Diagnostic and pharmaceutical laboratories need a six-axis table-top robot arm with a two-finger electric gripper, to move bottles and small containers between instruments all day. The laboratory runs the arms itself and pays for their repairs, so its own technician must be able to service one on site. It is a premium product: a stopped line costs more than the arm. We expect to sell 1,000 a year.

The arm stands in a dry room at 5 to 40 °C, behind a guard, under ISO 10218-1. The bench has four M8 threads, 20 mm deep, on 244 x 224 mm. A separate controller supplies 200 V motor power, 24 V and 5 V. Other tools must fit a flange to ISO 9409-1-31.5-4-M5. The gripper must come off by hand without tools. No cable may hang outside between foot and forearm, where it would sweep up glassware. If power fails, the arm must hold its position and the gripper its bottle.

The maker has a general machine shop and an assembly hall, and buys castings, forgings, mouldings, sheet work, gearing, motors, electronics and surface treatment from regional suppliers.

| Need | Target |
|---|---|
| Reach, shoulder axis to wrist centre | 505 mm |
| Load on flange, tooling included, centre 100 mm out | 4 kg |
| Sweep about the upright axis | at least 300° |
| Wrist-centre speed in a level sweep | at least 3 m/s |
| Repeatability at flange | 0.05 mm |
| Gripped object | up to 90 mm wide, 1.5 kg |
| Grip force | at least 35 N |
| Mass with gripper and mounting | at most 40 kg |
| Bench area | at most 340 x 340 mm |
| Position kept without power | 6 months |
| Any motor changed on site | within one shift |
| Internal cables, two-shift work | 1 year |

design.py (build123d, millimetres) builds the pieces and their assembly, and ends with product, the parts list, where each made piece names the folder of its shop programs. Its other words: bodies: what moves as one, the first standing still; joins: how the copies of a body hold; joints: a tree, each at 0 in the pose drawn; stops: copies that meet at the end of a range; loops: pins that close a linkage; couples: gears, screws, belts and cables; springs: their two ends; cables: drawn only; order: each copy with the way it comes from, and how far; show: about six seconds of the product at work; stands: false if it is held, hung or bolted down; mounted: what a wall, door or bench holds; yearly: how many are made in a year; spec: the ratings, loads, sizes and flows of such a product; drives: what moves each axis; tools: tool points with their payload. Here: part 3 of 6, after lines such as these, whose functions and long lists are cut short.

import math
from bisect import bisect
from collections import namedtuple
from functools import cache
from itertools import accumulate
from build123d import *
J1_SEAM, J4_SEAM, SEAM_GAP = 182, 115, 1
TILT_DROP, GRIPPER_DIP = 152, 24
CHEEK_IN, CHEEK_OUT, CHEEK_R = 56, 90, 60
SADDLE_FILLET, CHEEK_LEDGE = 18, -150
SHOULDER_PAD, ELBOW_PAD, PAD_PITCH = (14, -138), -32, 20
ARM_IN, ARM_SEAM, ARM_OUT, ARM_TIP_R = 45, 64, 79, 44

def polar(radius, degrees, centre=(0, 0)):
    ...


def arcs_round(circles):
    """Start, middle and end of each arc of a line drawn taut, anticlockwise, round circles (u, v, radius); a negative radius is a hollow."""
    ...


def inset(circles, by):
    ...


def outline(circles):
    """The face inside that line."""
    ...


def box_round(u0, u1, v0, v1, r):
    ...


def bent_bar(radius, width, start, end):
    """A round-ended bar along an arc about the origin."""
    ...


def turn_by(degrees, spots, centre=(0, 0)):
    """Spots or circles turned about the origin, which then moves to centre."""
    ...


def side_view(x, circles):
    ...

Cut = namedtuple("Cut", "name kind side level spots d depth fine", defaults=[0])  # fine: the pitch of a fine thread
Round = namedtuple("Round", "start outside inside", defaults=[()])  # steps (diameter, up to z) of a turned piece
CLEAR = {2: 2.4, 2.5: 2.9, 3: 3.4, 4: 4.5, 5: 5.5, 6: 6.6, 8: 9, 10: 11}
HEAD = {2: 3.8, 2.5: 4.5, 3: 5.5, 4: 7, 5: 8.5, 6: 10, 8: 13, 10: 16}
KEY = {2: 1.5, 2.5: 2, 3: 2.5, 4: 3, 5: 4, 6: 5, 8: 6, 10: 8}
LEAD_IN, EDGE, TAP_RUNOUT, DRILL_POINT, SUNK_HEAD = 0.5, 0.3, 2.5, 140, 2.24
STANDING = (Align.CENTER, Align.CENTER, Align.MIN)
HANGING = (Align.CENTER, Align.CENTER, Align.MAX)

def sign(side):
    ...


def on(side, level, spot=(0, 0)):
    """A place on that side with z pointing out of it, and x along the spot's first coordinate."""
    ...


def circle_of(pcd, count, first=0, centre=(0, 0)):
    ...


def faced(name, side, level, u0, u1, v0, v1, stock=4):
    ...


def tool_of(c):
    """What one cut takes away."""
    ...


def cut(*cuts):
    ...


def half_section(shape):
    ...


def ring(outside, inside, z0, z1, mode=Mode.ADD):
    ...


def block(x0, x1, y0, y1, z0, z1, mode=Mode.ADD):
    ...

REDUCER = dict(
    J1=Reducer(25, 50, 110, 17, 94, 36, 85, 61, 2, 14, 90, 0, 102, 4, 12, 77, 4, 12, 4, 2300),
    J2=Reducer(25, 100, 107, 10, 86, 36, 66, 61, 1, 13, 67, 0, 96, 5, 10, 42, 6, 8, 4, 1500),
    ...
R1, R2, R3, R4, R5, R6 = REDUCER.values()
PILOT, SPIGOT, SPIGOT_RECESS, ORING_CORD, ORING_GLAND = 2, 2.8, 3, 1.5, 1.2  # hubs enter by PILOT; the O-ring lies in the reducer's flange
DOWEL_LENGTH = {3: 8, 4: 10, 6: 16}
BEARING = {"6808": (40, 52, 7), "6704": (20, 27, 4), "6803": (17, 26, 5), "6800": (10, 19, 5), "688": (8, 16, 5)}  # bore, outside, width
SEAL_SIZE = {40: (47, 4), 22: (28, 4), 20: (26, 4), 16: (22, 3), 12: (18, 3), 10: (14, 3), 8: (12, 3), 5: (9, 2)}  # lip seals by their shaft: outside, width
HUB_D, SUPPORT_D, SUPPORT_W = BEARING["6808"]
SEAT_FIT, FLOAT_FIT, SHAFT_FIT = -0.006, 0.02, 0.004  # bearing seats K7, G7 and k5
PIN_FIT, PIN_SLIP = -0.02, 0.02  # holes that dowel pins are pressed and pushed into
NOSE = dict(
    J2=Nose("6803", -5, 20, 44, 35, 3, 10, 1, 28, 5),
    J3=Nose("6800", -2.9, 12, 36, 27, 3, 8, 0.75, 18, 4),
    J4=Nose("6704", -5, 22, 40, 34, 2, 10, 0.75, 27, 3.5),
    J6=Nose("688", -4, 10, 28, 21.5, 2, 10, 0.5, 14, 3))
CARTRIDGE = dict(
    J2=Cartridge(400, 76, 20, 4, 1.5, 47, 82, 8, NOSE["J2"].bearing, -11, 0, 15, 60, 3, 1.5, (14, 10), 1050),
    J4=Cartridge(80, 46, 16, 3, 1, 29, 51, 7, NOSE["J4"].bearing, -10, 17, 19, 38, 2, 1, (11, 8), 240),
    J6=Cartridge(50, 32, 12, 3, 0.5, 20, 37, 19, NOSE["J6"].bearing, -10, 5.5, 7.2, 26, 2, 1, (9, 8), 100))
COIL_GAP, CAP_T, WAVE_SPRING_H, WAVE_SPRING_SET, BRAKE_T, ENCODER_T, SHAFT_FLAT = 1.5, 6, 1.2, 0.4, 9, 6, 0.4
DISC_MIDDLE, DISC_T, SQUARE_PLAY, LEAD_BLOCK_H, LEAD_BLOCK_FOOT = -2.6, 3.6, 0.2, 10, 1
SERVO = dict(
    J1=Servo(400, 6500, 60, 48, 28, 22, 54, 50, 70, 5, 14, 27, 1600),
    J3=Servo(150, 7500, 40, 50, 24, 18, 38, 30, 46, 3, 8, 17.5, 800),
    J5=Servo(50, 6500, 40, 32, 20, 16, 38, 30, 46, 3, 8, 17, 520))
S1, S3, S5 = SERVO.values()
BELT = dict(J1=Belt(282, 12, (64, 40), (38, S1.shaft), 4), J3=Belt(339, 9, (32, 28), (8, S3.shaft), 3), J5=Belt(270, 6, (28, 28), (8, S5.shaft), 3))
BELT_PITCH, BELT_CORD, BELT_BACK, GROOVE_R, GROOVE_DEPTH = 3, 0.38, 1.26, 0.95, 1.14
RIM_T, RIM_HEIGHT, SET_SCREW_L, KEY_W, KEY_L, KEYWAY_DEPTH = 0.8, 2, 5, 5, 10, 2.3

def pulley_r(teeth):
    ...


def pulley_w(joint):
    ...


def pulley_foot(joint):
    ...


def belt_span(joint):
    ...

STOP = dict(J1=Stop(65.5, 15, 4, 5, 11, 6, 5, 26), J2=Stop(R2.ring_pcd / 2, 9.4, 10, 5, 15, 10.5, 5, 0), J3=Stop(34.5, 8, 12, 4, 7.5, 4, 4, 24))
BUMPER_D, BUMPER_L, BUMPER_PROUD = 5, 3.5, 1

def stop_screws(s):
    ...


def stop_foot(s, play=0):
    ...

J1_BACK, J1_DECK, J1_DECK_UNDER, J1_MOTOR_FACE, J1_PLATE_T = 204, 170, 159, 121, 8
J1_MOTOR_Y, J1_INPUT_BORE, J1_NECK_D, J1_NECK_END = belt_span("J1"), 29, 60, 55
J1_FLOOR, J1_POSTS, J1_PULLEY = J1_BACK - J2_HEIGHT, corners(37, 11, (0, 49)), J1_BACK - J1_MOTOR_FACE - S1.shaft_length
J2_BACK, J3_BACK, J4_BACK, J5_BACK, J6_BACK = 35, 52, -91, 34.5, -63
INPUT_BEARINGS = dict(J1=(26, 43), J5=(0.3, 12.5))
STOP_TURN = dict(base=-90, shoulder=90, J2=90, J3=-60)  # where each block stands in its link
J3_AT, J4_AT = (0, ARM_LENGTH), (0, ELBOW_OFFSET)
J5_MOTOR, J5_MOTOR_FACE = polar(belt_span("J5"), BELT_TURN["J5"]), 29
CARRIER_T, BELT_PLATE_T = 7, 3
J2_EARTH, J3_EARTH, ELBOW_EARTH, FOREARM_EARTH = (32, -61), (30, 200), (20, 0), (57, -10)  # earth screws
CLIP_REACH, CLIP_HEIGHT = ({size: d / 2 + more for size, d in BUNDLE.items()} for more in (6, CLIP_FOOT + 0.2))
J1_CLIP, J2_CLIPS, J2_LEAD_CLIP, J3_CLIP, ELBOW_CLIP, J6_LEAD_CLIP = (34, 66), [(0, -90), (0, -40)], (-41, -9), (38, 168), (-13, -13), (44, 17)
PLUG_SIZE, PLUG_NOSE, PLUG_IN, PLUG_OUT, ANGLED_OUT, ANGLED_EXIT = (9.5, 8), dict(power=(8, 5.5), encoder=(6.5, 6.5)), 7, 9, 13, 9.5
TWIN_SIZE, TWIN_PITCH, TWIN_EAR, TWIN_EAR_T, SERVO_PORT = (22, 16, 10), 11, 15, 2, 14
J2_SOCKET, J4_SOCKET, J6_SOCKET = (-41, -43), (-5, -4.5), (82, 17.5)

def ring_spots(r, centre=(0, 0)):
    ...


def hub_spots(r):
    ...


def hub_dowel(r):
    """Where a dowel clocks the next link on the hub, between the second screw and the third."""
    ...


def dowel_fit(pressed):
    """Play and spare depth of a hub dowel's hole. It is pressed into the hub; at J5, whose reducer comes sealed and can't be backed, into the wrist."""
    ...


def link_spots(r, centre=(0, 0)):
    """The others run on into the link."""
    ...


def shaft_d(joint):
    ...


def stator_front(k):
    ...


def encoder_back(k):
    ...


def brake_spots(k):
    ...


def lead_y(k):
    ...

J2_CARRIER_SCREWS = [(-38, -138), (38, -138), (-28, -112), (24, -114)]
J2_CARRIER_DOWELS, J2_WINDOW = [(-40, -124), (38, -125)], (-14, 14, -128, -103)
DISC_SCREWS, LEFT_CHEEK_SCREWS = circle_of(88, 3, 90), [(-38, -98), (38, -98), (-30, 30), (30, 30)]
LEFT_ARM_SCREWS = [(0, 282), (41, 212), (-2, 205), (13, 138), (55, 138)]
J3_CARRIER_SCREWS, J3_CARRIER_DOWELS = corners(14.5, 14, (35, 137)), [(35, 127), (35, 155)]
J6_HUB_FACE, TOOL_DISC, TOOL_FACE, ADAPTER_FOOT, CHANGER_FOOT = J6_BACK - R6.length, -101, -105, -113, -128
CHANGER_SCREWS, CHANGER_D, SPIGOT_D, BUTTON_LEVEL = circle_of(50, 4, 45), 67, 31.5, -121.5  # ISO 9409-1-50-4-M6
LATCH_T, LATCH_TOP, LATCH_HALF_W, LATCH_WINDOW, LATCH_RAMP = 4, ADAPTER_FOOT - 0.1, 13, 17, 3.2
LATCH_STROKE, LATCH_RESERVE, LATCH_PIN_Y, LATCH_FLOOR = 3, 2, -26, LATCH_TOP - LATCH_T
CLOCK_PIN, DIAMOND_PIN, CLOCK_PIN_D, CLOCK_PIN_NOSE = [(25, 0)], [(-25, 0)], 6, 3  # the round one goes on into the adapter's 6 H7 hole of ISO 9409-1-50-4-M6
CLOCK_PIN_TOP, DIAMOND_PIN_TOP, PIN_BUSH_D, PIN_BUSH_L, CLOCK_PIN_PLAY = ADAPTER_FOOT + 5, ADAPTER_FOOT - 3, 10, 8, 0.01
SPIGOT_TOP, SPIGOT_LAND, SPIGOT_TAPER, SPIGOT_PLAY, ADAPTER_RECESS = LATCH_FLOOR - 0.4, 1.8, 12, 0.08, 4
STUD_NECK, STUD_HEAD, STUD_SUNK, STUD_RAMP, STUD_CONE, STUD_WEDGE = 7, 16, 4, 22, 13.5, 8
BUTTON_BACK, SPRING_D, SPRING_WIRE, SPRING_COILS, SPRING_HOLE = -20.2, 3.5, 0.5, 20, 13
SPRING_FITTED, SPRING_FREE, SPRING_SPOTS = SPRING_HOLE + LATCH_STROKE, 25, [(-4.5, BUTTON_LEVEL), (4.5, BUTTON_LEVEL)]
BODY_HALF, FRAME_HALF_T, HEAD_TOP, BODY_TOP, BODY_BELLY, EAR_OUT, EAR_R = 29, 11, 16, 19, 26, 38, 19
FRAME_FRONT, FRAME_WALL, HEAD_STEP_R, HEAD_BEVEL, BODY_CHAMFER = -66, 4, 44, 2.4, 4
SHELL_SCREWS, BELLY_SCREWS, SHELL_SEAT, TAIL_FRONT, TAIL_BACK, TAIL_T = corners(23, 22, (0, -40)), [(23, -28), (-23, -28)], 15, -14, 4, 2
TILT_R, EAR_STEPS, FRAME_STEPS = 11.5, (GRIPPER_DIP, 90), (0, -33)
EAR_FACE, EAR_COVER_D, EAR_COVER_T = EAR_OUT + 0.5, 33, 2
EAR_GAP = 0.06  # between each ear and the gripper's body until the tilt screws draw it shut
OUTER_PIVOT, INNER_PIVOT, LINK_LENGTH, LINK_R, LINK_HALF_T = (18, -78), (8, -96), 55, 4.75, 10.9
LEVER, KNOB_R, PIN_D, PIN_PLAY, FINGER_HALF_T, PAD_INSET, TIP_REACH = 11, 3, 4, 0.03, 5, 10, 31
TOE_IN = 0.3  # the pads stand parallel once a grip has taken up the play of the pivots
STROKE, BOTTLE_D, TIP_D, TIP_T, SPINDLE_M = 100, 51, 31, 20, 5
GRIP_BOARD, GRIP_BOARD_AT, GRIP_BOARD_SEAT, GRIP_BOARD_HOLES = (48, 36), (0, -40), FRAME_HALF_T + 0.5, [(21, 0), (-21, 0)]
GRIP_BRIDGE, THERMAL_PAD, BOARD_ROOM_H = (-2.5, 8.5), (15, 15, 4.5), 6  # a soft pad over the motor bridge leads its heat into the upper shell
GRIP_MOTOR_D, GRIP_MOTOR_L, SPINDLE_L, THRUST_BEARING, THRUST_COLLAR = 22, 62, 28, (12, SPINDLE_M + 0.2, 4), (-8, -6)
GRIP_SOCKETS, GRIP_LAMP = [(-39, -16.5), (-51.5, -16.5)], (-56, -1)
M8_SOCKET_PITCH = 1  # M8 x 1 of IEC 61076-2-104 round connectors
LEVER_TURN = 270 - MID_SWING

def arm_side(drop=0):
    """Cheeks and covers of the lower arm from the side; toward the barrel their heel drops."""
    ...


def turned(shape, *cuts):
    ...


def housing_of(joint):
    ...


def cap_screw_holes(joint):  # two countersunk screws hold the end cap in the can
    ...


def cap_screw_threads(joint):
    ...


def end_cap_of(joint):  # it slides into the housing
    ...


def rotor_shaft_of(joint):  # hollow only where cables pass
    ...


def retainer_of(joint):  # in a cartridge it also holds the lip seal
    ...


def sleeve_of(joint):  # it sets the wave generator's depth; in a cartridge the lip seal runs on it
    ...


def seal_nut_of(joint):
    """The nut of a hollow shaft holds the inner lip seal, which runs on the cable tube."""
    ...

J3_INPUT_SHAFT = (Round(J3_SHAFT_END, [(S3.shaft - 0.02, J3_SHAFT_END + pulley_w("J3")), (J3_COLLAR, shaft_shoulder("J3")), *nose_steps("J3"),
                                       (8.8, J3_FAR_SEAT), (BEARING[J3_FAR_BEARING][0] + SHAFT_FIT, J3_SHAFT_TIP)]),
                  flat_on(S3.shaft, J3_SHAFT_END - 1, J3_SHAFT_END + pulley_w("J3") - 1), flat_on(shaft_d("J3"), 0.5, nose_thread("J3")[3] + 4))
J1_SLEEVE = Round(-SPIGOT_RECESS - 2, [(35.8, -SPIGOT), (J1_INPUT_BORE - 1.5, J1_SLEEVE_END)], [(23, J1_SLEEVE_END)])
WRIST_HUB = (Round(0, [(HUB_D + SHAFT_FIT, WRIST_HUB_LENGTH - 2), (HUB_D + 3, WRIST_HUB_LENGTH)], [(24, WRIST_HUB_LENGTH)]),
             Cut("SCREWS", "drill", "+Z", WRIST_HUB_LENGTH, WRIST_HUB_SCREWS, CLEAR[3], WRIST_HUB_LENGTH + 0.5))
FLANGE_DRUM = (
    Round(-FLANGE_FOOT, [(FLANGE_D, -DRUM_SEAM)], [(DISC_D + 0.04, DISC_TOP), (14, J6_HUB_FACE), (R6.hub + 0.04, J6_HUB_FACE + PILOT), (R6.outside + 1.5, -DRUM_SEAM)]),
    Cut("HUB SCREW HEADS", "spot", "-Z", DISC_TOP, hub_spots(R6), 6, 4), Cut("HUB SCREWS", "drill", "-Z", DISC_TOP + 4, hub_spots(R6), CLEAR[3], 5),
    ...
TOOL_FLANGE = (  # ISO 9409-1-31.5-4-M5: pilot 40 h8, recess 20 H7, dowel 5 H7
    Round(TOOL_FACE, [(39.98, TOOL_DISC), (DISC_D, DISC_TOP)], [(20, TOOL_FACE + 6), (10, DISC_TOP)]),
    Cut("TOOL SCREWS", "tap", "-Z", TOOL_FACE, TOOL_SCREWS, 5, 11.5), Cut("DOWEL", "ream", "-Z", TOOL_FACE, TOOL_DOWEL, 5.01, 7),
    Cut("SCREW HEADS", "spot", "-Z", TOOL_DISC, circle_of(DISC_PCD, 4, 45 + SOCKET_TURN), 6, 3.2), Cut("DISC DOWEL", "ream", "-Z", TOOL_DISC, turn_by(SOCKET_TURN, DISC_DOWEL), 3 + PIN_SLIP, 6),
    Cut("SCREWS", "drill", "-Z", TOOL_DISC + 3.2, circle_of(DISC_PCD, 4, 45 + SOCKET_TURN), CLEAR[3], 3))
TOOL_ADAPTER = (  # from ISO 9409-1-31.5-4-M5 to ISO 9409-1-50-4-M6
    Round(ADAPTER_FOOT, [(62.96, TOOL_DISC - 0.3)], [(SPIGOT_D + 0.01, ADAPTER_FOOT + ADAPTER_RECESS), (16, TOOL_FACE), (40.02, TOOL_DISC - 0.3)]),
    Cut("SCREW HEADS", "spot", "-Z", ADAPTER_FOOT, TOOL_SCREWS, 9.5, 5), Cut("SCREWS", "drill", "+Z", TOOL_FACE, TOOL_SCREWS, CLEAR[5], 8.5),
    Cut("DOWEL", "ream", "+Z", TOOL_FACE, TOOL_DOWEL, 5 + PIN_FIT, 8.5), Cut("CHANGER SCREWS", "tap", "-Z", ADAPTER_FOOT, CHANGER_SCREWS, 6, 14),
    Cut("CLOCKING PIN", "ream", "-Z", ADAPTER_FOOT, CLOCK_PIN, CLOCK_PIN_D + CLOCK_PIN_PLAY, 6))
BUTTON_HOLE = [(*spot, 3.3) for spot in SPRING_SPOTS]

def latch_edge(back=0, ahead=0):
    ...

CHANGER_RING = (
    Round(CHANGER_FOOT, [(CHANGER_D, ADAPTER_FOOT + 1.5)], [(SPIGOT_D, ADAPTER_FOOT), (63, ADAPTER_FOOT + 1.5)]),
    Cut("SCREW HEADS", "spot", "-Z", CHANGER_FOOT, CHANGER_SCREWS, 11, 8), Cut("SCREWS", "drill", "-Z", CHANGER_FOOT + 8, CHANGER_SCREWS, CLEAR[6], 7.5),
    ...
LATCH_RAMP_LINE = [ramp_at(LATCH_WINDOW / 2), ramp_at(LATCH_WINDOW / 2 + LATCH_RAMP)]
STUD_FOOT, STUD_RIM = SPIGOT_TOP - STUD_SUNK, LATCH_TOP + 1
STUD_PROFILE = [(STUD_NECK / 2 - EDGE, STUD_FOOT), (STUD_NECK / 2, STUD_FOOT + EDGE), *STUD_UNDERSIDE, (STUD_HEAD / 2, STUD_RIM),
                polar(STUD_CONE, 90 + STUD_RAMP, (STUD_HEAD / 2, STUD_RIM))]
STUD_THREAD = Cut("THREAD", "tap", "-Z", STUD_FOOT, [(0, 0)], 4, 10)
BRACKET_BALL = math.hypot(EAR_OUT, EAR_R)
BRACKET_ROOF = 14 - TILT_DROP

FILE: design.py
BRACKET_PROFILE = [  # radius, z, and the radius of the arc that leads there
    (EAR_OUT, -TILT_DROP - EAR_R), (BRACKET_BALL, -TILT_DROP, BRACKET_BALL), (EAR_OUT, EAR_R - TILT_DROP, BRACKET_BALL), (CHANGER_D / 2, CHANGER_FOOT),
    *(((SPIGOT_D - SPIGOT_PLAY) / 2, CHANGER_FOOT + z) for z in (0, SPIGOT_LAND)),  # a short land under a long cone can't wedge
    (SPIGOT_D / 2 - (SPIGOT_TOP - CHANGER_FOOT - SPIGOT_LAND) * math.tan(math.radians(SPIGOT_TAPER)), SPIGOT_TOP)]
STUD_SCREW_SEAT = BRACKET_ROOF + 5
EAR_SIDE = [(-50, -180, 6), (50, -180, 6), (50, BRACKET_ROOF - 6, 6), (26, BRACKET_ROOF - 6, 6), (0, -TILT_DROP, 0.5 - EAR_R), (-26, BRACKET_ROOF - 6, 6), (-50, BRACKET_ROOF - 6, 6)]
BRACKET_CUTS = [
    Cut("GAP FOR THE GRIPPER", "pocket", "-Z", -TILT_DROP - EAR_R, box_round(-BODY_HALF - EAR_GAP, BODY_HALF + EAR_GAP, -52, 52, 8.5), 0, EAR_R + 14),
    Cut("STUD SCREW HEAD", "spot", "-Z", BRACKET_ROOF, [(0, 0)], 8, STUD_SCREW_SEAT - BRACKET_ROOF),
    Cut("STUD", "spot", "+Z", SPIGOT_TOP, [(0, 0)], STUD_NECK + 0.05, STUD_SUNK), Cut("STUD SCREW", "drill", "+Z", STUD_FOOT, [(0, 0)], CLEAR[4], 12),
    Cut("PIN BUSHES", "ream", "+Z", CHANGER_FOOT, CLOCK_PIN + DIAMOND_PIN, PIN_BUSH_D + PIN_FIT, PIN_BUSH_L),
    Cut("WAYS TO DRIVE THEM OUT", "drill", "-Z", BRACKET_ROOF, CLOCK_PIN + DIAMOND_PIN, 7.5, 2),
    *(c for side in ("+X", "-X") for c in (
        Cut("EAR", "pocket", side, sign(side) * 43, EAR_SIDE, 0, 15),
        faced("EAR FACE", side, sign(side) * EAR_FACE, -22, 22, -TILT_DROP - 22, 22 - TILT_DROP, 4.5),
        Cut("EAR COVER", "fit", side, sign(side) * EAR_FACE, [(0, -TILT_DROP)], EAR_COVER_D, EAR_COVER_T),
        Cut("NOTCH TO LIFT IT", "spot", side, sign(side) * EAR_FACE, [polar(EAR_COVER_D / 2, -30, (0, -TILT_DROP))], 5, EAR_COVER_T + 1))),
    *(Cut("TILT SCREWS", kind, side, sign(side) * (EAR_FACE - EAR_COVER_T), turn_by(0, spots, (0, -TILT_DROP)), d, 8) for side in ("+X", "-X")
      for m, spots in ((5, [(0, 0)]), (4, [polar(-TILT_R, step) for step in EAR_STEPS])) for kind, d in (("drill", m + 0.1), ("sink", SUNK_HEAD * m)))]


def make_pull_stud():
    with BuildPart() as stud:
        with BuildSketch(Plane.XZ):
            Polygon((0, STUD_FOOT), *STUD_PROFILE, (0, STUD_PROFILE[-1][1]), align=None)
        revolve(axis=Axis.Z)
        cut(STUD_THREAD)
    return stud.part


EAR_COVER = (EAR_COVER_D + 0.1, EAR_COVER_T)


def make_ear_cover():
    return tube(EAR_COVER[0], 0, 0, EAR_COVER_T)


def make_gripper_bracket():
    low, widest, high, *rest = (p[:2] for p in BRACKET_PROFILE)
    with BuildPart() as bracket:
        with BuildSketch(Plane.YZ):
            with BuildLine():
                ThreePointArc(low, widest, high)
                Polyline(high, *rest, (0, rest[-1][1]), (0, low[1]), low)
            make_face()
        revolve(axis=Axis.Z)
        cut(*BRACKET_CUTS)
    return bracket.part


def make_j2_motor_housing():
    return turned(*housing_of("J2"), *cap_screw_holes("J2"))


def make_j2_end_cap():
    return turned(*end_cap_of("J2"), *cap_screw_threads("J2"))


def make_j2_rotor_shaft():
    return turned(*rotor_shaft_of("J2"))


def make_j4_motor_housing():
    return turned(*housing_of("J4"), *cap_screw_holes("J4"))


def make_j4_end_cap():
    return turned(*end_cap_of("J4"), *cap_screw_threads("J4"))


def make_j4_rotor_shaft():
    return turned(*rotor_shaft_of("J4"))


def make_j6_motor_housing():
    return turned(*housing_of("J6"), *cap_screw_holes("J6"))


def make_j6_end_cap():
    return turned(*end_cap_of("J6"), *cap_screw_threads("J6"))


def make_j6_rotor_shaft():
    return turned(*rotor_shaft_of("J6"))


def make_j3_input_shaft():
    return turned(*J3_INPUT_SHAFT)


def make_j2_bearing_retainer():
    return turned(*retainer_of("J2"))


def make_j2_spacer_sleeve():
    return turned(sleeve_of("J2"))


def make_j3_bearing_retainer():
    return turned(*retainer_of("J3"))


def make_j3_spacer_sleeve():
    return turned(sleeve_of("J3"))


def make_j4_bearing_retainer():
    return turned(*retainer_of("J4"))


def make_j4_spacer_sleeve():
    return turned(sleeve_of("J4"))


def make_j6_bearing_retainer():
    return turned(*retainer_of("J6"))


def make_j6_spacer_sleeve():
    return turned(sleeve_of("J6"))


def make_j4_shaft_nut():
    return turned(*seal_nut_of("J4"))


def make_j6_shaft_nut():
    return turned(*seal_nut_of("J6"))


def make_j1_sleeve():
    return turned(J1_SLEEVE)


def make_wrist_hub():
    return turned(*WRIST_HUB)


def make_flange_drum():
    return turned(*FLANGE_DRUM)


def make_tool_flange():
    return turned(*TOOL_FLANGE)


def make_tool_adapter():
    return turned(*TOOL_ADAPTER)


def make_changer_ring():
    return turned(*CHANGER_RING)


TUBE_WALL, BUSH_SEAT, BUSH_LIP = 0.5, 3.5, 2
BUSH_FIT = dict(J4=0.3, J6=-0.08)  # the wide bushes of J4 are bonded to their tube, those of J6 are pressed on


def cable_tube_of(joint):
    """Diameter and ends of the tube that keeps the cables off the rotor shaft."""
    return REDUCER[joint].bore, encoder_back(CARTRIDGE[joint]) + 1.2 - BUSH_SEAT, REDUCER[joint].length - BUSH_LIP


def cable_tube(joint):
    d, z0, z1 = cable_tube_of(joint)
    return tube(d, d - 2 * TUBE_WALL, z0, z1)


def bush_d(joint):
    return BEARING[CARTRIDGE[joint].bearing][0] + 0.9


def tube_bush_of(joint):
    """It covers an end of the tube, so that no cable meets a steel edge; the rear one also steadies the tube in the encoder's bore."""
    d = REDUCER[joint].bore
    return Round(-BUSH_SEAT, [(bush_d(joint), BUSH_LIP)], [(d + BUSH_FIT[joint], 0), (d - 2 * TUBE_WALL, BUSH_LIP)])


def make_j4_tube_bush():
    return turned(tube_bush_of("J4"))


def make_j6_tube_bush():
    return turned(tube_bush_of("J6"))


def make_j4_cable_tube():
    return cable_tube("J4")


def make_j6_cable_tube():
    return cable_tube("J6")


# ---------------------------------------------------------------- milled pieces
Slab = namedtuple("Slab", "axis low high edge cuts")  # an outline between two levels along an axis


def carrier_cuts(face, axis, screws, dowels, cover_screws, clips, *others):
    out = face - CARRIER_T
    return [Cut("CABLE WAY", "seat", "-X", out, [axis], 32, CARRIER_T + SUPPORT_W + 1.5),
            Cut("SCREWS", "drill", "+X", face, screws, CLEAR[5], CARRIER_T + 0.5), Cut("DOWELS", "ream", "+X", face, dowels, 4.02, CARRIER_T + 0.5),
            Cut("COVER, HARNESS AND EARTH SCREWS", "tap", "-X", out, [*cover_screws, *(polar(CLIP_REACH["Large"], 0, clip) for clip in clips), *others], 3, 4.5)]


CARRIER_HUB = [(HUB_D + 3, SEAM_GAP), (HUB_D + SHAFT_FIT, SEAM_GAP + SUPPORT_W)]  # diameter and height of shoulder and seat
J3_STOP_SCREWS = turn_by(STOP_TURN["J3"], stop_screws(STOP["J3"]), J3_AT)
J2_CARRIER = Slab("X", -CHEEK_IN - CARRIER_T, -CHEEK_IN, [(0, 0, 54.5), (-49, CHEEK_LEDGE + 7.5, 4), (49, CHEEK_LEDGE + 7.5, 4)], [
    *carrier_cuts(-CHEEK_IN, (0, 0), J2_CARRIER_SCREWS, J2_CARRIER_DOWELS, LEFT_CHEEK_SCREWS, J2_CLIPS, J2_EARTH,
                  polar(CLIP_REACH["Small"], 0, J2_LEAD_CLIP), polar(TWIN_EAR, 0, J2_SOCKET)),
    Cut("CABLE WINDOW", "pocket", "+X", -CHEEK_IN, box_round(*J2_WINDOW[:3], J2_WINDOW[3] + 9, 6), 0, CARRIER_T + 0.5)])
J3_CARRIER = Slab("X", -ARM_IN - CARRIER_T, -ARM_IN, [(12, 121, 6), (58, 121, 6), *inset(arm_side()[1:], 3.5)], [
    *carrier_cuts(-ARM_IN, J3_AT, J3_CARRIER_SCREWS, J3_CARRIER_DOWELS, LEFT_ARM_SCREWS, [J3_CLIP], J3_EARTH),
    Cut("RELIEF FOR THE HARNESS", "pocket", "-X", -ARM_IN - CARRIER_T, box_round(28, 44, 106, 122, 5.5), 0, 4.5),
    Cut("STOP POCKET", "pocket", "+X", -ARM_IN, turn_by(STOP_TURN["J3"], stop_foot(STOP["J3"], 0.03), J3_AT), 0, STOP["J3"].foot),
    Cut("STOP SCREWS", "drill", "+X", -ARM_IN - STOP["J3"].foot, J3_STOP_SCREWS, CLEAR[STOP["J3"].screw], 3.5), Cut("THEIR HEADS", "spot", "-X", -ARM_IN - CARRIER_T, J3_STOP_SCREWS, 8, 1)])
J1_MOTOR_PLATE = Slab("Z", 0, J1_PLATE_T, box_round(-43, 43, -32, 31, 6), [
    Cut("MOTOR PILOT", "seat", "-Z", 0, [(0, 0)], S1.pilot + 0.03, J1_PLATE_T + 0.5), Cut("MOTOR SCREWS", "tap", "-Z", 0, circle_of(S1.pcd, 4, 45), S1.screw, J1_PLATE_T + 1.6),
    *(Cut("TENSIONING SLOT", "pocket", "-Z", 0, [(x, y - J1_MOTOR_Y + end, CLEAR[5] / 2) for end in (-1, 1)], 0, J1_PLATE_T + 0.5) for x, y in J1_POSTS)])
J2_STOP_SCREWS = link_spots(R2)[:4]


def bumper_floor(s):
    return s.r * math.tan(math.radians(s.nose)) + BUMPER_PROUD - BUMPER_L

def stop_block_of(joint):
    """Those of J1 and J3 lie in pockets; that of J2 lies on the reducer's flange, on a dowel and under four of its screws."""
    s, corner = STOP[joint], 5.5
    if joint == "J2":
        edge, flank = bent_bar(s.r, s.width, -1.5 * 360 / R2.ring_n, 1.5 * 360 / R2.ring_n), (s.r - 22, s.r + 11, 41)
        holes = [Cut("SCREWS", "drill", "+Z", 0, turn_by(-STOP_TURN["J2"], J2_STOP_SCREWS), CLEAR[s.screw], s.foot + 0.5), Cut("DOWEL", "ream", "-Z", -s.foot, [(s.r, 0)], 6 + PIN_FIT, 8)]
    else:
        edge, flank = stop_foot(s), (s.r - s.width / 2 - 6, s.r + s.width / 2 + 7, (s.pitch + s.width) / 2)
        holes = [Cut("SCREWS", "tap", "+Z", 0, stop_screws(s), s.screw, s.foot + 1.5)] if joint == "J3" else [
            Cut("SCREWS", "drill", "+Z", 0, stop_screws(s), CLEAR[s.screw], s.foot + 0.5), Cut("SCREWS", "sink", "+Z", 0, stop_screws(s), SUNK_HEAD * s.screw, 0)]
    flanks = [Cut("FLANK OF THE NOSE", "pocket", "+Z", s.height, turn_by(way * s.nose, box_round(*flank[:2], *sorted((0, way * flank[2])), corner)), 0, s.height) for way in (1, -1)]
    seats = [Cut("BUMPER", "spot", side, sign(side) * (bumper_floor(s) + BUMPER_L), [(s.r, s.bumper_z)], BUMPER_D, BUMPER_L) for side in ("+Y", "-Y")]
    return Slab("Z", -s.foot, s.height, edge, [*flanks, *holes, *seats])


GRIP_MOTOR_SCREWS, SENSOR_WAY = circle_of(17, 2), 14
BOARD_ROOM = box_round(-GRIP_BOARD[0] / 2 - 1, GRIP_BOARD[0] / 2 + 1, GRIP_BOARD_AT[1] - GRIP_BOARD[1] / 2 - 1, GRIP_BOARD_AT[1] + GRIP_BOARD[1] / 2 + 1, 2.7)
GRIP_MOTOR_BACK = FRAME_FRONT + FRAME_WALL + GRIP_MOTOR_L
GRIPPER_FRAME = Slab("Z", -FRAME_HALF_T, FRAME_HALF_T, box_round(-BODY_HALF, BODY_HALF, FRAME_FRONT, 6, 2), [
    Cut("MOTOR ROOM", "pocket", "+Z", FRAME_HALF_T, box_round(-18, 18, FRAME_FRONT + FRAME_WALL, GRIP_MOTOR_BACK + 1, 4.5), 0, 2 * FRAME_HALF_T + 0.5),
    *(Cut(f"NOTCH FOR {name}", "pocket", "+Z", FRAME_HALF_T, [(x, FRAME_FRONT - 2, r), (x, FRAME_FRONT + 6, r)], 0, FRAME_HALF_T + r)
      for name, x, r in (("THE SPINDLE", 0, 3), ("A SENSOR LEAD", SENSOR_WAY, 2.2), ("A SENSOR LEAD", -SENSOR_WAY, 2.2))),
    Cut("BOARD SCREWS", "tap", "+Z", FRAME_HALF_T, turn_by(0, GRIP_BOARD_HOLES, GRIP_BOARD_AT), 2.5, 5.5),
    Cut("SHELL SCREWS", "drill", "+Z", FRAME_HALF_T, SHELL_SCREWS, CLEAR[2.5], 2 * FRAME_HALF_T + 0.5),
    *(Cut("TILT SCREWS", "tap", side, sign(side) * BODY_HALF, spots, m, depth) for side in ("+X", "-X") for m, depth, spots in ((5, 10, [(0, 0)]), (4, 12.5, [polar(-TILT_R, step) for step in FRAME_STEPS]))),
    Cut("LOWER SHELL SCREWS", "tap", "-Z", -FRAME_HALF_T, BELLY_SCREWS, 2.5, 5), Cut("LAMP", "drill", "+X", BODY_HALF, [GRIP_LAMP], 3.1, 12),
    Cut("MOTOR SCREW HEADS", "spot", "-Y", FRAME_FRONT, GRIP_MOTOR_SCREWS, 4.2, 2.1), Cut("MOTOR SCREWS", "drill", "-Y", FRAME_FRONT + 2.1, GRIP_MOTOR_SCREWS, CLEAR[2], 2.5)])
SHELL_EDGE = [(BODY_HALF - 5, TAIL_BACK - 5, 5), (5 - BODY_HALF, TAIL_BACK - 5, 5), (-BODY_HALF - 20, -62, -20), (-14, -86, 22), (0, -60, 50), (14, -86, 22), (BODY_HALF + 20, -62, -20)]
HEAD_STEP = [(-46, -120, 9), (46, -120, 9), (50, -62, 9), (0, -32, -HEAD_STEP_R), (-50, -62, 9)]
PIVOTS = [(way * x, y) for x, y in (OUTER_PIVOT, INNER_PIVOT) for way in (1, -1)]
SHELL_TAIL = [  # thin, so that it turns under the bracket
    Cut("TAIL", "pocket", "+Y", TAIL_BACK, box_round(-BODY_HALF - 8, BODY_HALF + 8, FRAME_HALF_T + TAIL_T, BODY_BELLY + 2, 6.5), 0, TAIL_BACK - TAIL_FRONT),
    Cut("RELIEF FOR THE MOTOR", "pocket", "-Z", FRAME_HALF_T, box_round(-5, 5, -26, GRIP_MOTOR_BACK + 2, 2.7), 0, 0.4)]
UPPER_SHELL = Slab("Z", FRAME_HALF_T, BODY_TOP, SHELL_EDGE, [  # it lifts off the pivot pins and frees the board
    Cut("HEAD", "pocket", "+Z", BODY_TOP, HEAD_STEP, 0, BODY_TOP - HEAD_TOP),
    Cut("ROOM OVER THE BOARD", "pocket", "-Z", FRAME_HALF_T, BOARD_ROOM, 0, BOARD_ROOM_H), *SHELL_TAIL,
    Cut("OUTER PIVOTS", "ream", "-Z", FRAME_HALF_T, PIVOTS[:2], PIN_D + PIN_PLAY, 2.5), Cut("INNER PIVOTS", "ream", "-Z", FRAME_HALF_T, PIVOTS[2:], PIN_D + PIN_PLAY, 5.5),
    Cut("SHELL SCREWS", "tap", "-Z", FRAME_HALF_T, SHELL_SCREWS, 2.5, 5)])
LOWER_SHELL = Slab("Z", FRAME_HALF_T, BODY_BELLY, SHELL_EDGE, [
    Cut("HEAD", "pocket", "+Z", BODY_BELLY, HEAD_STEP, 0, BODY_BELLY - HEAD_TOP),
    Cut("ROOM FOR THE LEADS", "pocket", "-Z", FRAME_HALF_T, box_round(-18, 18, -62, -18, 4.5), 0, 12), *SHELL_TAIL,
    Cut("PIVOTS", "ream", "-Z", FRAME_HALF_T, PIVOTS, PIN_D + PIN_FIT, 6),
    Cut("SCREW HEADS", "spot", "+Z", BODY_BELLY, SHELL_SCREWS + BELLY_SCREWS, 5, BODY_BELLY - SHELL_SEAT),
    Cut("SCREWS", "drill", "+Z", SHELL_SEAT, SHELL_SCREWS + BELLY_SCREWS, CLEAR[2.5], 4.5),
    Cut("SOCKETS", "tap", "-X", -BODY_HALF, [(y, -z) for y, z in GRIP_SOCKETS], 8, 13.5, M8_SOCKET_PITCH)])
LINK_PIVOTS = Cut("PIVOTS", "ream", "+Z", LINK_HALF_T, [(0, 0), (LINK_LENGTH, 0)], PIN_D + PIN_PLAY, 2 * LINK_HALF_T + 0.5)
LINK_ENDS, LINK_SKIRT, LEVER_HALF_T, LINK_FORK, FORK_HALF = [(LINK_LENGTH, 0, LINK_R), (0, 0, LINK_R)], 21, 8.4, 21, FINGER_HALF_T + 0.1
LEVER_NECK = [(*polar(8.1, LEVER_TURN + turn), -2.6) for turn in (-30, 30)]
INNER_LINK = Slab("Z", -LINK_HALF_T, LINK_HALF_T, [LINK_ENDS[0], (42, LINK_SKIRT - 4, 4), (18, LINK_SKIRT - 4, 4), (7, LINK_R + 6.5, -6.5), LINK_ENDS[1]], [  # its skirts cover the lever
    *(Cut("SMALL HOLES", "drill", side, sign(side) * LINK_HALF_T, [(LINK_LENGTH / 2, y) for y in (-1, 3)], 2, 3) for side in ("+Z", "-Z")),
    LINK_PIVOTS, Cut("CHANNEL", "pocket", "+Y", LINK_SKIRT, box_round(-2, LINK_LENGTH + 12, -LEVER_HALF_T - 0.3, LEVER_HALF_T + 0.3, 6.5), 0, LINK_SKIRT - LINK_R),
    Cut("FORK", "pocket", "+Y", LINK_R, box_round(LINK_LENGTH - LINK_FORK, LINK_LENGTH + 12, -FORK_HALF, FORK_HALF, 4.2), 0, 2 * LINK_R + 1)])
LEVER_LINK = Slab("Z", -LINK_HALF_T, LINK_HALF_T, [*LINK_ENDS, LEVER_NECK[0], (*polar(LEVER, LEVER_TURN), KNOB_R), LEVER_NECK[1]], [
    LINK_PIVOTS, *(Cut("FLANK", "pocket", side, sign(side) * LINK_HALF_T, box_round(7, LINK_LENGTH + 8, -12, 12, 6.5), 0, LINK_HALF_T - LEVER_HALF_T) for side in ("+Z", "-Z")),
    Cut("FORK", "pocket", "+X", LINK_LENGTH + LINK_R, box_round(-10, 10, -FORK_HALF, FORK_HALF, 4.2), 0, LINK_R + LINK_FORK)])
BLADE_T, (FINGER_HEEL,) = 6, turn_by(TOE_IN, [(OUTER_PIVOT[0] - INNER_PIVOT[0], OUTER_PIVOT[1] - INNER_PIVOT[1])])
FINGER = Slab("Z", -FINGER_HALF_T, FINGER_HALF_T, [
    (1.5, -TIP_REACH - 4, 1.5), (BLADE_T - 1.5, -TIP_REACH - 4, 1.5), (BLADE_T + 20, -10, -20),
    (*FINGER_HEEL, LINK_R), (0, 0, LINK_R), (-8, -12.5, -8)], [
    Cut("PINS", "ream", "+Z", FINGER_HALF_T, [(0, 0), FINGER_HEEL], PIN_D + PIN_FIT, 2 * FINGER_HALF_T + 0.5),
    Cut("SENSOR SCREW", "tap", "+X", BLADE_T, [(-TIP_REACH, 0)], 4, BLADE_T + 1.5)])
NUT_HALF_W, NUT_HALF_L, NUT_SLOT = 9.8, 5, KNOB_R + 0.03
NUT_SIDE = [(NUT_HALF_W - 0.5, 0.5 - NUT_HALF_L, 0.5), (NUT_HALF_W - 0.5, -NUT_SLOT - 0.5, 0.5), (6.7, 0, -NUT_SLOT), (NUT_HALF_W - 0.5, NUT_SLOT + 0.5, 0.5), (NUT_HALF_W - 0.5, NUT_HALF_L - 0.5, 0.5)]
GRIPPER_NUT = Slab("Z", -FRAME_HALF_T + 0.04, FRAME_HALF_T - 0.04, [*NUT_SIDE, *((-x, -y, r) for x, y, r in NUT_SIDE)], [Cut("LEAD THREAD", "tap", "+Y", NUT_HALF_L, [(0, 0)], SPINDLE_M, 2 * NUT_HALF_L + 2)])
CHANGER_BUTTON = Slab("Y", -CHANGER_D / 2 - 2, BUTTON_BACK, inset(BUTTON_HOLE, 0.08), [
    Cut("SPRINGS", "spot", "+Y", BUTTON_BACK, SPRING_SPOTS, SPRING_D + 0.3, SPRING_HOLE), Cut("PIN", "ream", "+Z", BUTTON_LEVEL + 3.3, [(0, LATCH_PIN_Y)], 3 + PIN_FIT, 7)])
CHANGER_LATCH = Slab("Z", LATCH_FLOOR, LATCH_TOP, latch_edge(), [
    Cut("WINDOW", "bore", "+Z", LATCH_TOP, [(0, -LATCH_STROKE)], LATCH_WINDOW, LATCH_T + 0.5), Cut("PIN", "ream", "+Z", LATCH_TOP, [(0, LATCH_PIN_Y)], 3 + PIN_FIT, LATCH_T + 0.5)])


def slab(s):
    return tool_of(Cut("", "pocket", "+" + s.axis, s.high, s.edge, 0, s.high - s.low))


def milled(s):
    with BuildPart() as piece:
        add(slab(s))
        if s.cuts:
            cut(*s.cuts)
    return piece.part


def carrier(s, axis):
    with BuildPart() as piece:
        add(slab(s))
        with Locations(on("+X", s.high, axis)):  # hub for the support bearing
            for d, height in CARRIER_HUB:
                Cylinder(d / 2, height, align=STANDING)
        chamfer(piece.faces().sort_by(Axis.X)[-1].edges(), LEAD_IN)
        cut(*s.cuts)
    return piece.part


def gripper_shell(s):
    with BuildPart() as shell:
        add(slab(s))
        chamfer(shell.faces().sort_by(Axis.Z)[-1].edges(), BODY_CHAMFER)
        cut(*s.cuts)
    return shell.part


def make_j2_carrier():
    return carrier(J2_CARRIER, (0, 0))


def make_j3_carrier():
    return carrier(J3_CARRIER, J3_AT)


def make_upper_shell():
    with BuildPart() as shell:
        add(gripper_shell(UPPER_SHELL))
        extrude(Plane.XY.offset(BODY_TOP - HEAD_BEVEL) * outline(HEAD_STEP), amount=HEAD_BEVEL + 1, taper=-45, mode=Mode.SUBTRACT)  # the body slopes down to the head
    return shell.part


def make_lower_shell():
    return gripper_shell(LOWER_SHELL)


def make_changer_button():
    return milled(CHANGER_BUTTON)


def make_changer_latch():
    with BuildPart() as latch:
        add(slab(CHANGER_LATCH))
        cut(*CHANGER_LATCH.cuts)
        with BuildSketch(Plane.XZ.offset(LATCH_STROKE)):
            Polygon(*LATCH_RAMP_LINE, (0, LATCH_TOP), (0, LATCH_RAMP_LINE[0][1]), align=None)
        revolve(axis=Axis((0, -LATCH_STROKE, 0), (0, 0, 1)), mode=Mode.SUBTRACT)
    return latch.part


def make_latch_spring():
    return tube(SPRING_D, SPRING_D - 2 * SPRING_WIRE, 0, SPRING_FITTED)


def make_j1_stop():
    return milled(stop_block_of("J1"))


def make_j2_stop():
    return milled(stop_block_of("J2"))


def make_j3_stop():
    return milled(stop_block_of("J3"))


def make_j1_motor_plate():
    return milled(J1_MOTOR_PLATE)


def make_gripper_frame():
    return milled(GRIPPER_FRAME)


def make_inner_link():
    return milled(INNER_LINK)


def make_lever_link():
    return milled(LEVER_LINK)


def make_finger():
    return milled(FINGER)


def make_gripper_nut():
    return milled(GRIPPER_NUT)


# The lifting eye: a foot under two screws, and between them a fin for a shackle, so low that it swings clear of the lower arm
EYE_FOOT_T, EYE_HALF_T, EYE_LEVEL, EYE_R, EYE_HOLE_D = 3, 3, 13, 7.5, 8


def make_lifting_eye():
    with BuildPart() as eye:
        extrude(outline([(-PAD_PITCH / 2, 0, 7.8), (PAD_PITCH / 2, 0, 7.8)]), amount=EYE_FOOT_T)
        extrude(side_view(0, [(EYE_R - 1, 1, 1), (0, EYE_LEVEL, EYE_R), (1 - EYE_R, 1, 1)]), amount=EYE_HALF_T, both=True)
        cut(Cut("SCREWS", "drill", "+Z", EYE_FOOT_T, circle_of(PAD_PITCH, 2), CLEAR[4], EYE_FOOT_T + 0.5),
            Cut("SHACKLE", "drill", "+X", EYE_HALF_T, [(0, EYE_LEVEL)], EYE_HOLE_D, 2 * EYE_HALF_T + 0.5))
    return eye.part


# ---------------------------------------------------------------- bought pieces
def screw_of(size):
    """ISO 4762, 7380, 10642 or 4026, by a name such as "ISO4762 M4x12"."""
    standard, (m, length) = size.split()[0], map(float, size.split("M")[1].split("x"))
    r, tip = m / 2, 0.12 * m
    head = {"ISO4762": [(r, 0), (HEAD[m] / 2, 0), (HEAD[m] / 2, 0.9 * m), (HEAD[m] / 2 - 0.08 * m, m)],
            "ISO7380": [(r, 0), (0.95 * m, 0), (0.95 * m, 0.08 * m), (0.87 * m, 0.22 * m), (0.5 * m, 0.55 * m)],
            "ISO10642": [(r, -0.62 * m), (1.12 * m, 0)], "ISO4026": [(r, 0)]}[standard]
    with BuildPart() as screw:
        with BuildSketch(Plane.XZ):
            Polygon((0, -length), (r - tip, -length), (r, tip - length), *head, (0, head[-1][1]), align=None)
        revolve(axis=Axis.Z)
        with BuildSketch(Plane.XY.offset(head[-1][1])):
            RegularPolygon(KEY[m] / 2 * {"ISO4762": 1, "ISO4026": 0.6}.get(standard, 0.8), 6, major_radius=False)
        extrude(amount=-0.45 * m, mode=Mode.SUBTRACT)
    return screw.part


def tube(outside, inside, z0, z1):
    with BuildPart() as piece:
        ring(outside, inside, z0, z1)
    return piece.part


def dowel(d, length):
    return turned(Round(0, [(d, length)]))


def pull_dowel(d, m):
    """ISO 8735: a thread in its foot draws it out again."""
    return turned(Round(0, [(d, DOWEL_LENGTH[d])]), Cut("", "tap", "-Z", 0, [(0, 0)], m, d))


def bearing_ring(name, which):
    """The row of balls is drawn with the outer ring, and runs in the inner ring's groove."""
    bore, outside, width = BEARING[name]
    race, ball = bore + 0.32 * (outside - bore), 0.08 * (outside - bore)
    with BuildPart() as piece:
        if which == "inner":
            ring(race, bore, 0, width)
        else:
            revolve(half_section(Round(0, [(outside, width)], [(race + 0.1, width)])), Axis.Z)
        with Locations((0, 0, width / 2)):
            Torus(race / 2, ball + 0.05 * (which == "inner"), mode=Mode.SUBTRACT if which == "inner" else Mode.ADD)
    return piece.part


def o_ring(r):
    with BuildPart() as seal:
        Torus((r.pilot + ORING_CORD) / 2, ORING_CORD / 2)
    return seal.part


def race_start(r):
    """The output bearing, except J1's in the flange, lies between here and the end of the body; the flexspline's cup lies behind it."""
    return r.length - 3 - round(r.length / 3.5)


def crossed_rollers(r, play=0, mode=Mode.ADD):
    middle = r.flange / 2 if r is R1 else (race_start(r) + r.length - 3) / 2
    with BuildSketch(Plane.XZ, mode=Mode.PRIVATE) as section:
        with Locations((r.hub / 2, middle)):
            RegularPolygon(r.size / 8 + play, 4)
    revolve(section.sketch, Axis.Z, mode=mode)


def reducer_ring(joint):
    """The flanged part, with the outer race. An open one lifts off its wave generator."""
    r = REDUCER[joint]
    with BuildPart() as piece:
        ring(r.pilot, 0, -SPIGOT, 0)
        ring(r.outside, 0, 0, r.flange)
        ring(r.body, 0, r.flange, r.length - 3)
        chamfer([e for e in piece.edges().filter_by(GeomType.CIRCLE) if e.radius > r.body / 2 or e.center().Z < -1], EDGE)
        ring(r.hub + 0.1, 0, r.cam_start - 0.1, r.length, Mode.SUBTRACT)
        ring(r.cam + 2.1, 0, r.cam_start - 0.1, race_start(r) + 0.1, Mode.SUBTRACT)
        crossed_rollers(r, 0.07, Mode.SUBTRACT)
        if joint in INPUT_BEARINGS:
            ring(SEAL_SIZE[40 if r is R1 else 8][0], 0, -SPIGOT, r.cam_start, Mode.SUBTRACT)
        else:
            ring(r.cam + 0.5, 0, -SPIGOT, r.cam_start, Mode.SUBTRACT)
        if r is R5:
            ring(BEARING["688"][1], 0, INPUT_BEARINGS[joint][0], r.cam_start, Mode.SUBTRACT)
        else:
            ring(r.pilot + 4, r.pilot, 0, ORING_GLAND, Mode.SUBTRACT)
        with Locations(*((x, y, 0) for x, y in ring_spots(r))):
            Cylinder((r.ring_m if r is R3 else CLEAR[r.ring_m]) / 2, r.flange, align=STANDING, mode=Mode.SUBTRACT)
        if r is R2:
            cut(Cut("", "spot", "+Z", r.flange, [polar(STOP["J2"].r, STOP_TURN["J2"])], 6 + PIN_SLIP, r.flange))
    return piece.part


def hub_thread(r):
    return 2 * r.hub_m + 1


def hub_dowel_at(joint):
    """The foot of the dowel in the hub's own frame, whose y runs against the link's in all joints but J2 and J4."""
    r = REDUCER[joint]
    (x, y), = hub_dowel(r)
    return Pos(x, y if joint in ("J2", "J4") else -y, r.length - DOWEL_LENGTH[r.dowel] / 2)


def reducer_hub(joint):
    """The inner race, with the face that the next link is screwed to."""
    r = REDUCER[joint]
    with BuildPart() as piece:
        ring(r.hub, 0, r.cam_start, r.length)
        chamfer(piece.edges().sort_by(Axis.Z)[-1], EDGE)
        ring(r.cam + 2, 0, r.cam_start, race_start(r))
        crossed_rollers(r)
        ring(r.cam + 0.1, 0, 0, min(race_start(r), r.length - hub_thread(r)) - 1, Mode.SUBTRACT)
        if r is R1:  # neck for the input bearings and the seal
            ring(J1_NECK_D, 0, r.length, J1_NECK_END)
            ring(SEAL_SIZE[40][0], 0, 0, J1_NECK_END, Mode.SUBTRACT)
        elif r.bore:
            ring(r.bore + (FLOAT_FIT if r is R3 else 0.04), 0, 0, r.length, Mode.SUBTRACT)
        if r is R5:
            ring(12, 0, 0, r.length - 2.5, Mode.SUBTRACT)
        if r in (R4, R6):
            ring(bush_d(joint) + 0.1, 0, r.length - BUSH_SEAT - BUSH_LIP, r.length, Mode.SUBTRACT)
        for z in INPUT_BEARINGS.get(joint, ()):
            _, seat, width = BEARING["6808" if r is R1 else "688"]
            ring(seat, 0, z, z + width, Mode.SUBTRACT)
        with Locations(*((x, y, r.length) for x, y in hub_spots(r))):
            Cylinder(r.hub_m / 2, hub_thread(r), align=HANGING, mode=Mode.SUBTRACT)
        fit, spare = dowel_fit(pressed=r is not R5)
        with Locations(hub_dowel_at(joint) * Pos(0, 0, -spare)):
            Cylinder((r.dowel + fit) / 2, r.length, align=STANDING, mode=Mode.SUBTRACT)
    return piece.part


def keyseat(shaft, z):
    block(-KEY_W / 2, KEY_W / 2, shaft / 2 - 3, shaft, z + 2, z + 2 + KEY_L, Mode.SUBTRACT)


def wave_generator(r, shaft=0):
    with BuildPart() as piece:
        ring(r.cam, shaft and shaft + 0.04, r.cam_start, r.cam_end)
        if shaft:
            block(shaft / 2 - SHAFT_FLAT + 0.02, shaft / 2 + 1, -4, 4, r.cam_start, r.cam_end)
        elif r is R1:  # hollow input shaft with a keyseat
            seat, end = BELT["J1"].bores[0], J1_PULLEY + pulley_w("J1")
            ring(HUB_D, 0, 0.5 - SPIGOT, J1_PULLEY)
            ring(seat - 0.02, 0, 0, end)
            ring(J1_INPUT_BORE, 0, -SPIGOT, end, Mode.SUBTRACT)
            keyseat(seat, J1_PULLEY)
        else:  # input shaft with a flat
            end = J5_BACK - J5_MOTOR_FACE - S5.shaft_length
            ring(S5.shaft - 0.02, 0, end, -SPIGOT)
            ring(S5.shaft, 0, -SPIGOT, INPUT_BEARINGS["J5"][1] + BEARING["688"][2])
            block(S5.shaft / 2 - SHAFT_FLAT, 9, -4, 4, end, end + pulley_w("J5") - 1, Mode.SUBTRACT)
    return piece.part


def parallel_key():
    with BuildPart() as key:
        block(-KEY_W / 2, KEY_W / 2, -3, 2, 2, 2 + KEY_L)
    return key.part


def timing_pulley(joint, end):
    """With rims, a set screw on +x and, on J1, a DIN 6885 keyway; end 0 is at the reducer, 1 at the motor."""
    teeth, bore, width = BELT[joint].teeth[end], BELT[joint].bores[end], pulley_w(joint)
    r = pulley_r(teeth)
    with BuildPart() as pulley:
        with BuildSketch():
            Circle(r)
            with PolarLocations(r - GROOVE_DEPTH + GROOVE_R, teeth, 180 / teeth):
                Circle(GROOVE_R, mode=Mode.SUBTRACT)
        extrude(amount=width)
        for z in (0, width - RIM_T):
            ring(2 * (r + RIM_HEIGHT), 0, z, z + RIM_T)
        ring(bore, 0, 0, width, Mode.SUBTRACT)
        cut(Cut("", "spot", "+X", r, [(0, width / 2)], BELT[joint].set_screw, r))
        if joint == "J1":
            block(-KEY_W / 2, KEY_W / 2, 0, bore / 2 + KEYWAY_DEPTH, 0, width, Mode.SUBTRACT)
    return pulley.part


def hexagon(across, z0, z1):
    with BuildSketch(Plane.XY.offset(z0), mode=Mode.PRIVATE) as sketch:
        RegularPolygon(across / 2, 6, major_radius=False)
    extrude(sketch.sketch, amount=z1 - z0)


POST_LENGTH, POST_HEXAGON = J1_DECK_UNDER - J1_MOTOR_FACE - J1_PLATE_T, {3: 5.5, 5: 10}


def hexagon_post(m, length):
    """With a stud on its top and a thread in its foot, each two diameters long."""
    with BuildPart() as post:
        hexagon(POST_HEXAGON[m], 0, length)
        ring(m, 0, length, length + 2 * m)
        ring(m, 0, 0, 2 * m, Mode.SUBTRACT)
    return post.part


SERVO_FLANGE, SERVO_SOCKET = 8, 12


def servo_stator(s):
    with BuildPart() as piece:
        with BuildSketch():
            RectangleRounded(s.square, s.square, s.square / 9)
        extrude(amount=-s.stator)
        ring(s.pilot, 0, 0, 2.5)
        ring(s.square / 2 + 0.2, 0, 3.9 - s.stator, -3.9, Mode.SUBTRACT)
        ring(s.shaft + 3.1, 0, -s.stator, 3, Mode.SUBTRACT)
        with Locations(*circle_of(s.pcd, 4, 45)):
            Cylinder((CLEAR[s.screw] if s is S1 else s.screw) / 2, SERVO_FLANGE, align=HANGING, mode=Mode.SUBTRACT)
        if s is S1:  # flutes for the screw heads
            with Locations(*((x, y, -SERVO_FLANGE) for x, y in circle_of(s.pcd + 6, 4, 45))):
                Cylinder(8.5, s.stator, align=HANGING, mode=Mode.SUBTRACT)
    return piece.part


def servo_rotor(joint):
    s, shoulder = SERVO[joint], pulley_foot(joint)
    with BuildPart() as piece:
        ring(s.square / 2, 0, 4 - s.stator, -4)
        ring(s.shaft + 3, 0, -s.stator - s.brake - 6, shoulder)
        ring(s.shaft - 0.02, 0, 0, s.shaft_length)
        if s is S1:
            keyseat(s.shaft, shoulder)
        else:
            block(s.shaft / 2 - SHAFT_FLAT, 9, -4, 4, shoulder + 1, s.shaft_length, Mode.SUBTRACT)
    return piece.part


def plug_nose(kind, more=0):
    """Its cut corner is the key; a power plug doesn't fit an encoder socket, nor the other way."""
    with BuildPart(mode=Mode.PRIVATE) as nose:
        with BuildSketch() as section:
            Rectangle(*(size + more for size in PLUG_NOSE[kind]))
            chamfer(section.vertices().sort_by_distance((9, 9, 0))[0], 1.5)
        extrude(amount=-PLUG_IN)
    return nose.solid()


def motor_plug(kind, angled=False):
    """An angled one has its cord grip on +y."""
    nose = plug_nose(kind, 0.02)
    with BuildPart() as plug:
        Box(*PLUG_SIZE, ANGLED_OUT if angled else PLUG_OUT, align=STANDING)
        chamfer(plug.edges().filter_by(Axis.Z), 1)
        add(nose)
        if angled:
            with Locations(on("+Y", PLUG_SIZE[1] / 2, (0, ANGLED_EXIT))):
                Cylinder(3.2, 1, align=STANDING)
    return plug.part


def servo_port(joint, kind):
    """The mouth of a motor's keyed socket: that for phases, earth and brake, or that for the encoder bus."""
    s, way = SERVO[joint], 1 if kind == "power" else -1
    front = -s.stator - s.brake
    return dict(J1=on("+Y", s.square / 2, (0, front + (s.brake if kind == "power" else -s.encoder) / 2)),
                J3=on("+Y", SERVO_PORT + 5, (way * SERVO_PORT, front - s.encoder + 5)),
                J5=on("-Z", front - 9, (SERVO_PORT, way * SERVO_PORT)) * Rot(0, 0, 90))[joint]


def servo_brake(s):
    with BuildPart() as piece:
        revolve(half_section(Round(-s.stator - s.brake, [(s.round, -s.stator)], [(s.shaft + 3.1, -s.stator)])), Axis.Z)
        if s is S1:
            with Locations(servo_port("J1", "power")):
                Box(11, 15, SERVO_SOCKET, align=HANGING)
    return piece.part


def servo_encoder(joint):
    s = SERVO[joint]
    front, noses = -s.stator - s.brake, [servo_port(joint, kind) * plug_nose(kind) for kind in PLUG_NOSE]
    with BuildPart() as piece:
        ring(s.round - 7, 0, front - s.encoder, front)
        fillet(piece.edges().sort_by(Axis.Z)[0], 3)
        ring(s.shaft + 3.2, 0, front - 7, front, Mode.SUBTRACT)
        if s is S1:
            with Locations(servo_port(joint, "encoder")):
                Box(14, 10, SERVO_SOCKET, align=HANGING)
        else:
            with Locations(*(servo_port(joint, kind) for kind in PLUG_NOSE)):
                Box(10, 10, PLUG_IN + 2, align=HANGING)
                Box(10, 10, ANGLED_OUT, align=STANDING, mode=Mode.SUBTRACT)
            add(noses, mode=Mode.SUBTRACT)
    return piece.part


def frameless_stator(k):
    front, back = stator_front(k), stator_front(k) - k.stack
    with BuildPart() as stator:
        ring(k.stator - 2 * (k.ledge + COIL_GAP), k.rotor + 2, back - k.end_turns, front + k.end_turns)
        fillet(stator.edges().filter_by(GeomType.CIRCLE), 1)
        ring(k.stator, k.rotor + 1, back, front)
    return stator.part


def frameless_rotor(k):
    return tube(k.rotor, BEARING[k.bearing][0] + 2.04, stator_front(k) - k.stack, stator_front(k))


def locknut(joint):
    """DIN 981, with four slots for a hook spanner."""
    n = NOSE[joint]
    with BuildPart() as nut:
        revolve(half_section(Round(0, [(n.nut, n.nut_t)], [(shaft_d(joint), n.nut_t)])), Axis.Z)
        with PolarLocations(n.nut / 2, 4):
            Box(4, n.nut_t - 1, n.nut_t, align=STANDING, mode=Mode.SUBTRACT)
    return nut.part


def lead_grommet(k):
    return tube(2.8 * k.lead + 0.1, 2.2 * k.lead, 0, CAP_T)


def shaft_seal(bore):
    """A cup with a lip that runs on the shaft."""
    seat, width = SEAL_SIZE[bore]
    with BuildPart() as seal:
        ring(seat + 0.2, seat - 2.2, -width, 0)
        ring(seat + 0.2, bore, -1.2, 0)
    return seal.part


def wave_spring(bearing):
    """Three waves, which stand WAVE_SPRING_SET higher than their room."""
    outside = BEARING[bearing][1] - 0.4
    thickness = 0.3 if outside > 20 else 0.2
    swell = (WAVE_SPRING_H + WAVE_SPRING_SET - thickness) / 2
    rims = [Edge.make_spline([(*polar(d / 2, turn), swell * (1 + math.cos(math.radians(3 * turn)))) for turn in range(0, 360, 15)], periodic=True) for d in (outside - 3, outside)]
    with BuildPart() as spring:
        add(Solid.extrude(Face.make_surface_from_curves(*rims), (0, 0, thickness)))
    return spring.part


def disc_d(k):
    return k.brake - 4 * k.screw


def disc_case(k, thickness, set_screw=False):
    """The fixed part of a hollow brake or encoder, behind z = 0; the encoder's has a hole that leads to its disc's set screw."""
    with BuildPart() as piece:
        ring(k.brake, BEARING[k.bearing][0] + 1, -thickness, 0)
        ring(disc_d(k) + 0.4, 0, DISC_MIDDLE - DISC_T / 2 - 0.2, DISC_MIDDLE + DISC_T / 2 + 0.2, Mode.SUBTRACT)
        cut(Cut("", "spot", "+Z", 0, brake_spots(k), CLEAR[k.screw], thickness))
        if set_screw:
            cut(Cut("", "spot", "+X", k.brake / 2, [(0, DISC_MIDDLE)], CLEAR[2], 3 * k.screw))
    return piece.part


def brake_disc(k):
    with BuildPart() as disc:
        with BuildSketch(Plane.XY.offset(DISC_MIDDLE)):
            Circle(disc_d(k) / 2)
        extrude(amount=DISC_T / 2, both=True)
        with BuildSketch(Plane.XY.offset(DISC_MIDDLE)):
            Rectangle(k.square + SQUARE_PLAY, k.square + SQUARE_PLAY)
            Circle(BEARING[k.bearing][0] / 2 + 0.1, mode=Mode.INTERSECT)
        extrude(amount=DISC_T, both=True, mode=Mode.SUBTRACT)
    return disc.part


def encoder_disc(k):
    with BuildPart() as disc:
        ring(disc_d(k), BEARING[k.bearing][0] + 0.04, DISC_MIDDLE - DISC_T / 2, DISC_MIDDLE + DISC_T / 2)
        cut(Cut("", "spot", "+X", disc_d(k) / 2, [(0, DISC_MIDDLE)], 2, disc_d(k) / 2))
    return disc.part


def power_y(k):
    return lead_y(k) - 1.7 + k.block[1] / 2


def lead_block(k):
    """The wires of stator, brake and encoder are spliced to the two flying leads and potted in it; its foot lies under two of the brake's screws, and earths the cartridge."""
    ears = brake_spots(k)[2:]
    with BuildPart() as piece:
        with BuildSketch():
            add(outline([(*ears[0], k.screw), (0, power_y(k), 3.5), (*ears[1], k.screw)]))
            Circle(BEARING[k.bearing][0] / 2 + 2, mode=Mode.SUBTRACT)
            with Locations(*ears):
                Circle(CLEAR[k.screw] / 2, mode=Mode.SUBTRACT)
        extrude(amount=-LEAD_BLOCK_FOOT)
        with Locations((0, power_y(k))):
            Box(*k.block, LEAD_BLOCK_H, align=HANGING)
    return piece.part


def twin_port(kind, side="+Y"):
    """A plug goes into the twin socket on +y; the harness enters it on -y."""
    return on(side, sign(side) * TWIN_SIZE[1] / 2, (TWIN_PITCH / (-2 if kind == "power" else 2), TWIN_SIZE[2] / 2))


def twin_socket():
    noses = [twin_port(kind) * plug_nose(kind) for kind in PLUG_NOSE]
    with BuildPart() as socket:
        Box(*TWIN_SIZE, align=STANDING)
        extrude(outline([(0, 0, 5), (-TWIN_EAR, 0, 3)]), amount=TWIN_EAR_T)
        add(noses, mode=Mode.SUBTRACT)
        cut(Cut("", "spot", "+Z", TWIN_EAR_T, [(-TWIN_EAR, 0)], CLEAR[3], TWIN_EAR_T))
    return socket.part


def bumper():
    with BuildPart() as piece:
        ring(BUMPER_D + 0.1, 0, 0, BUMPER_L)
        fillet(piece.edges().sort_by(Axis.Z)[-1], BUMPER_PROUD)
    return piece.part


def toothed_belt(joint):
    """From the reducer's pulley along x; its teeth are drawn on the free spans."""
    wheels = [(x, 0, pulley_r(teeth)) for x, teeth in zip((0, belt_span(joint)), BELT[joint].teeth)]
    first, second = arcs_round(inset(wheels, GROOVE_DEPTH - GROOVE_R))
    with BuildPart() as belt:
        with BuildSketch():
            add(outline(inset(wheels, -BELT_BACK)))
            add(outline(wheels), mode=Mode.SUBTRACT)
            for start, end in ((Vector(first[2]), Vector(second[0])), (Vector(second[2]), Vector(first[0]))):
                with Locations(*(start + (end - start).normalized() * BELT_PITCH * k for k in range(4, int((end - start).length / BELT_PITCH) - 3))):
                    Circle(GROOVE_R - 0.05)
        extrude(amount=BELT[joint].width)
    return belt.part
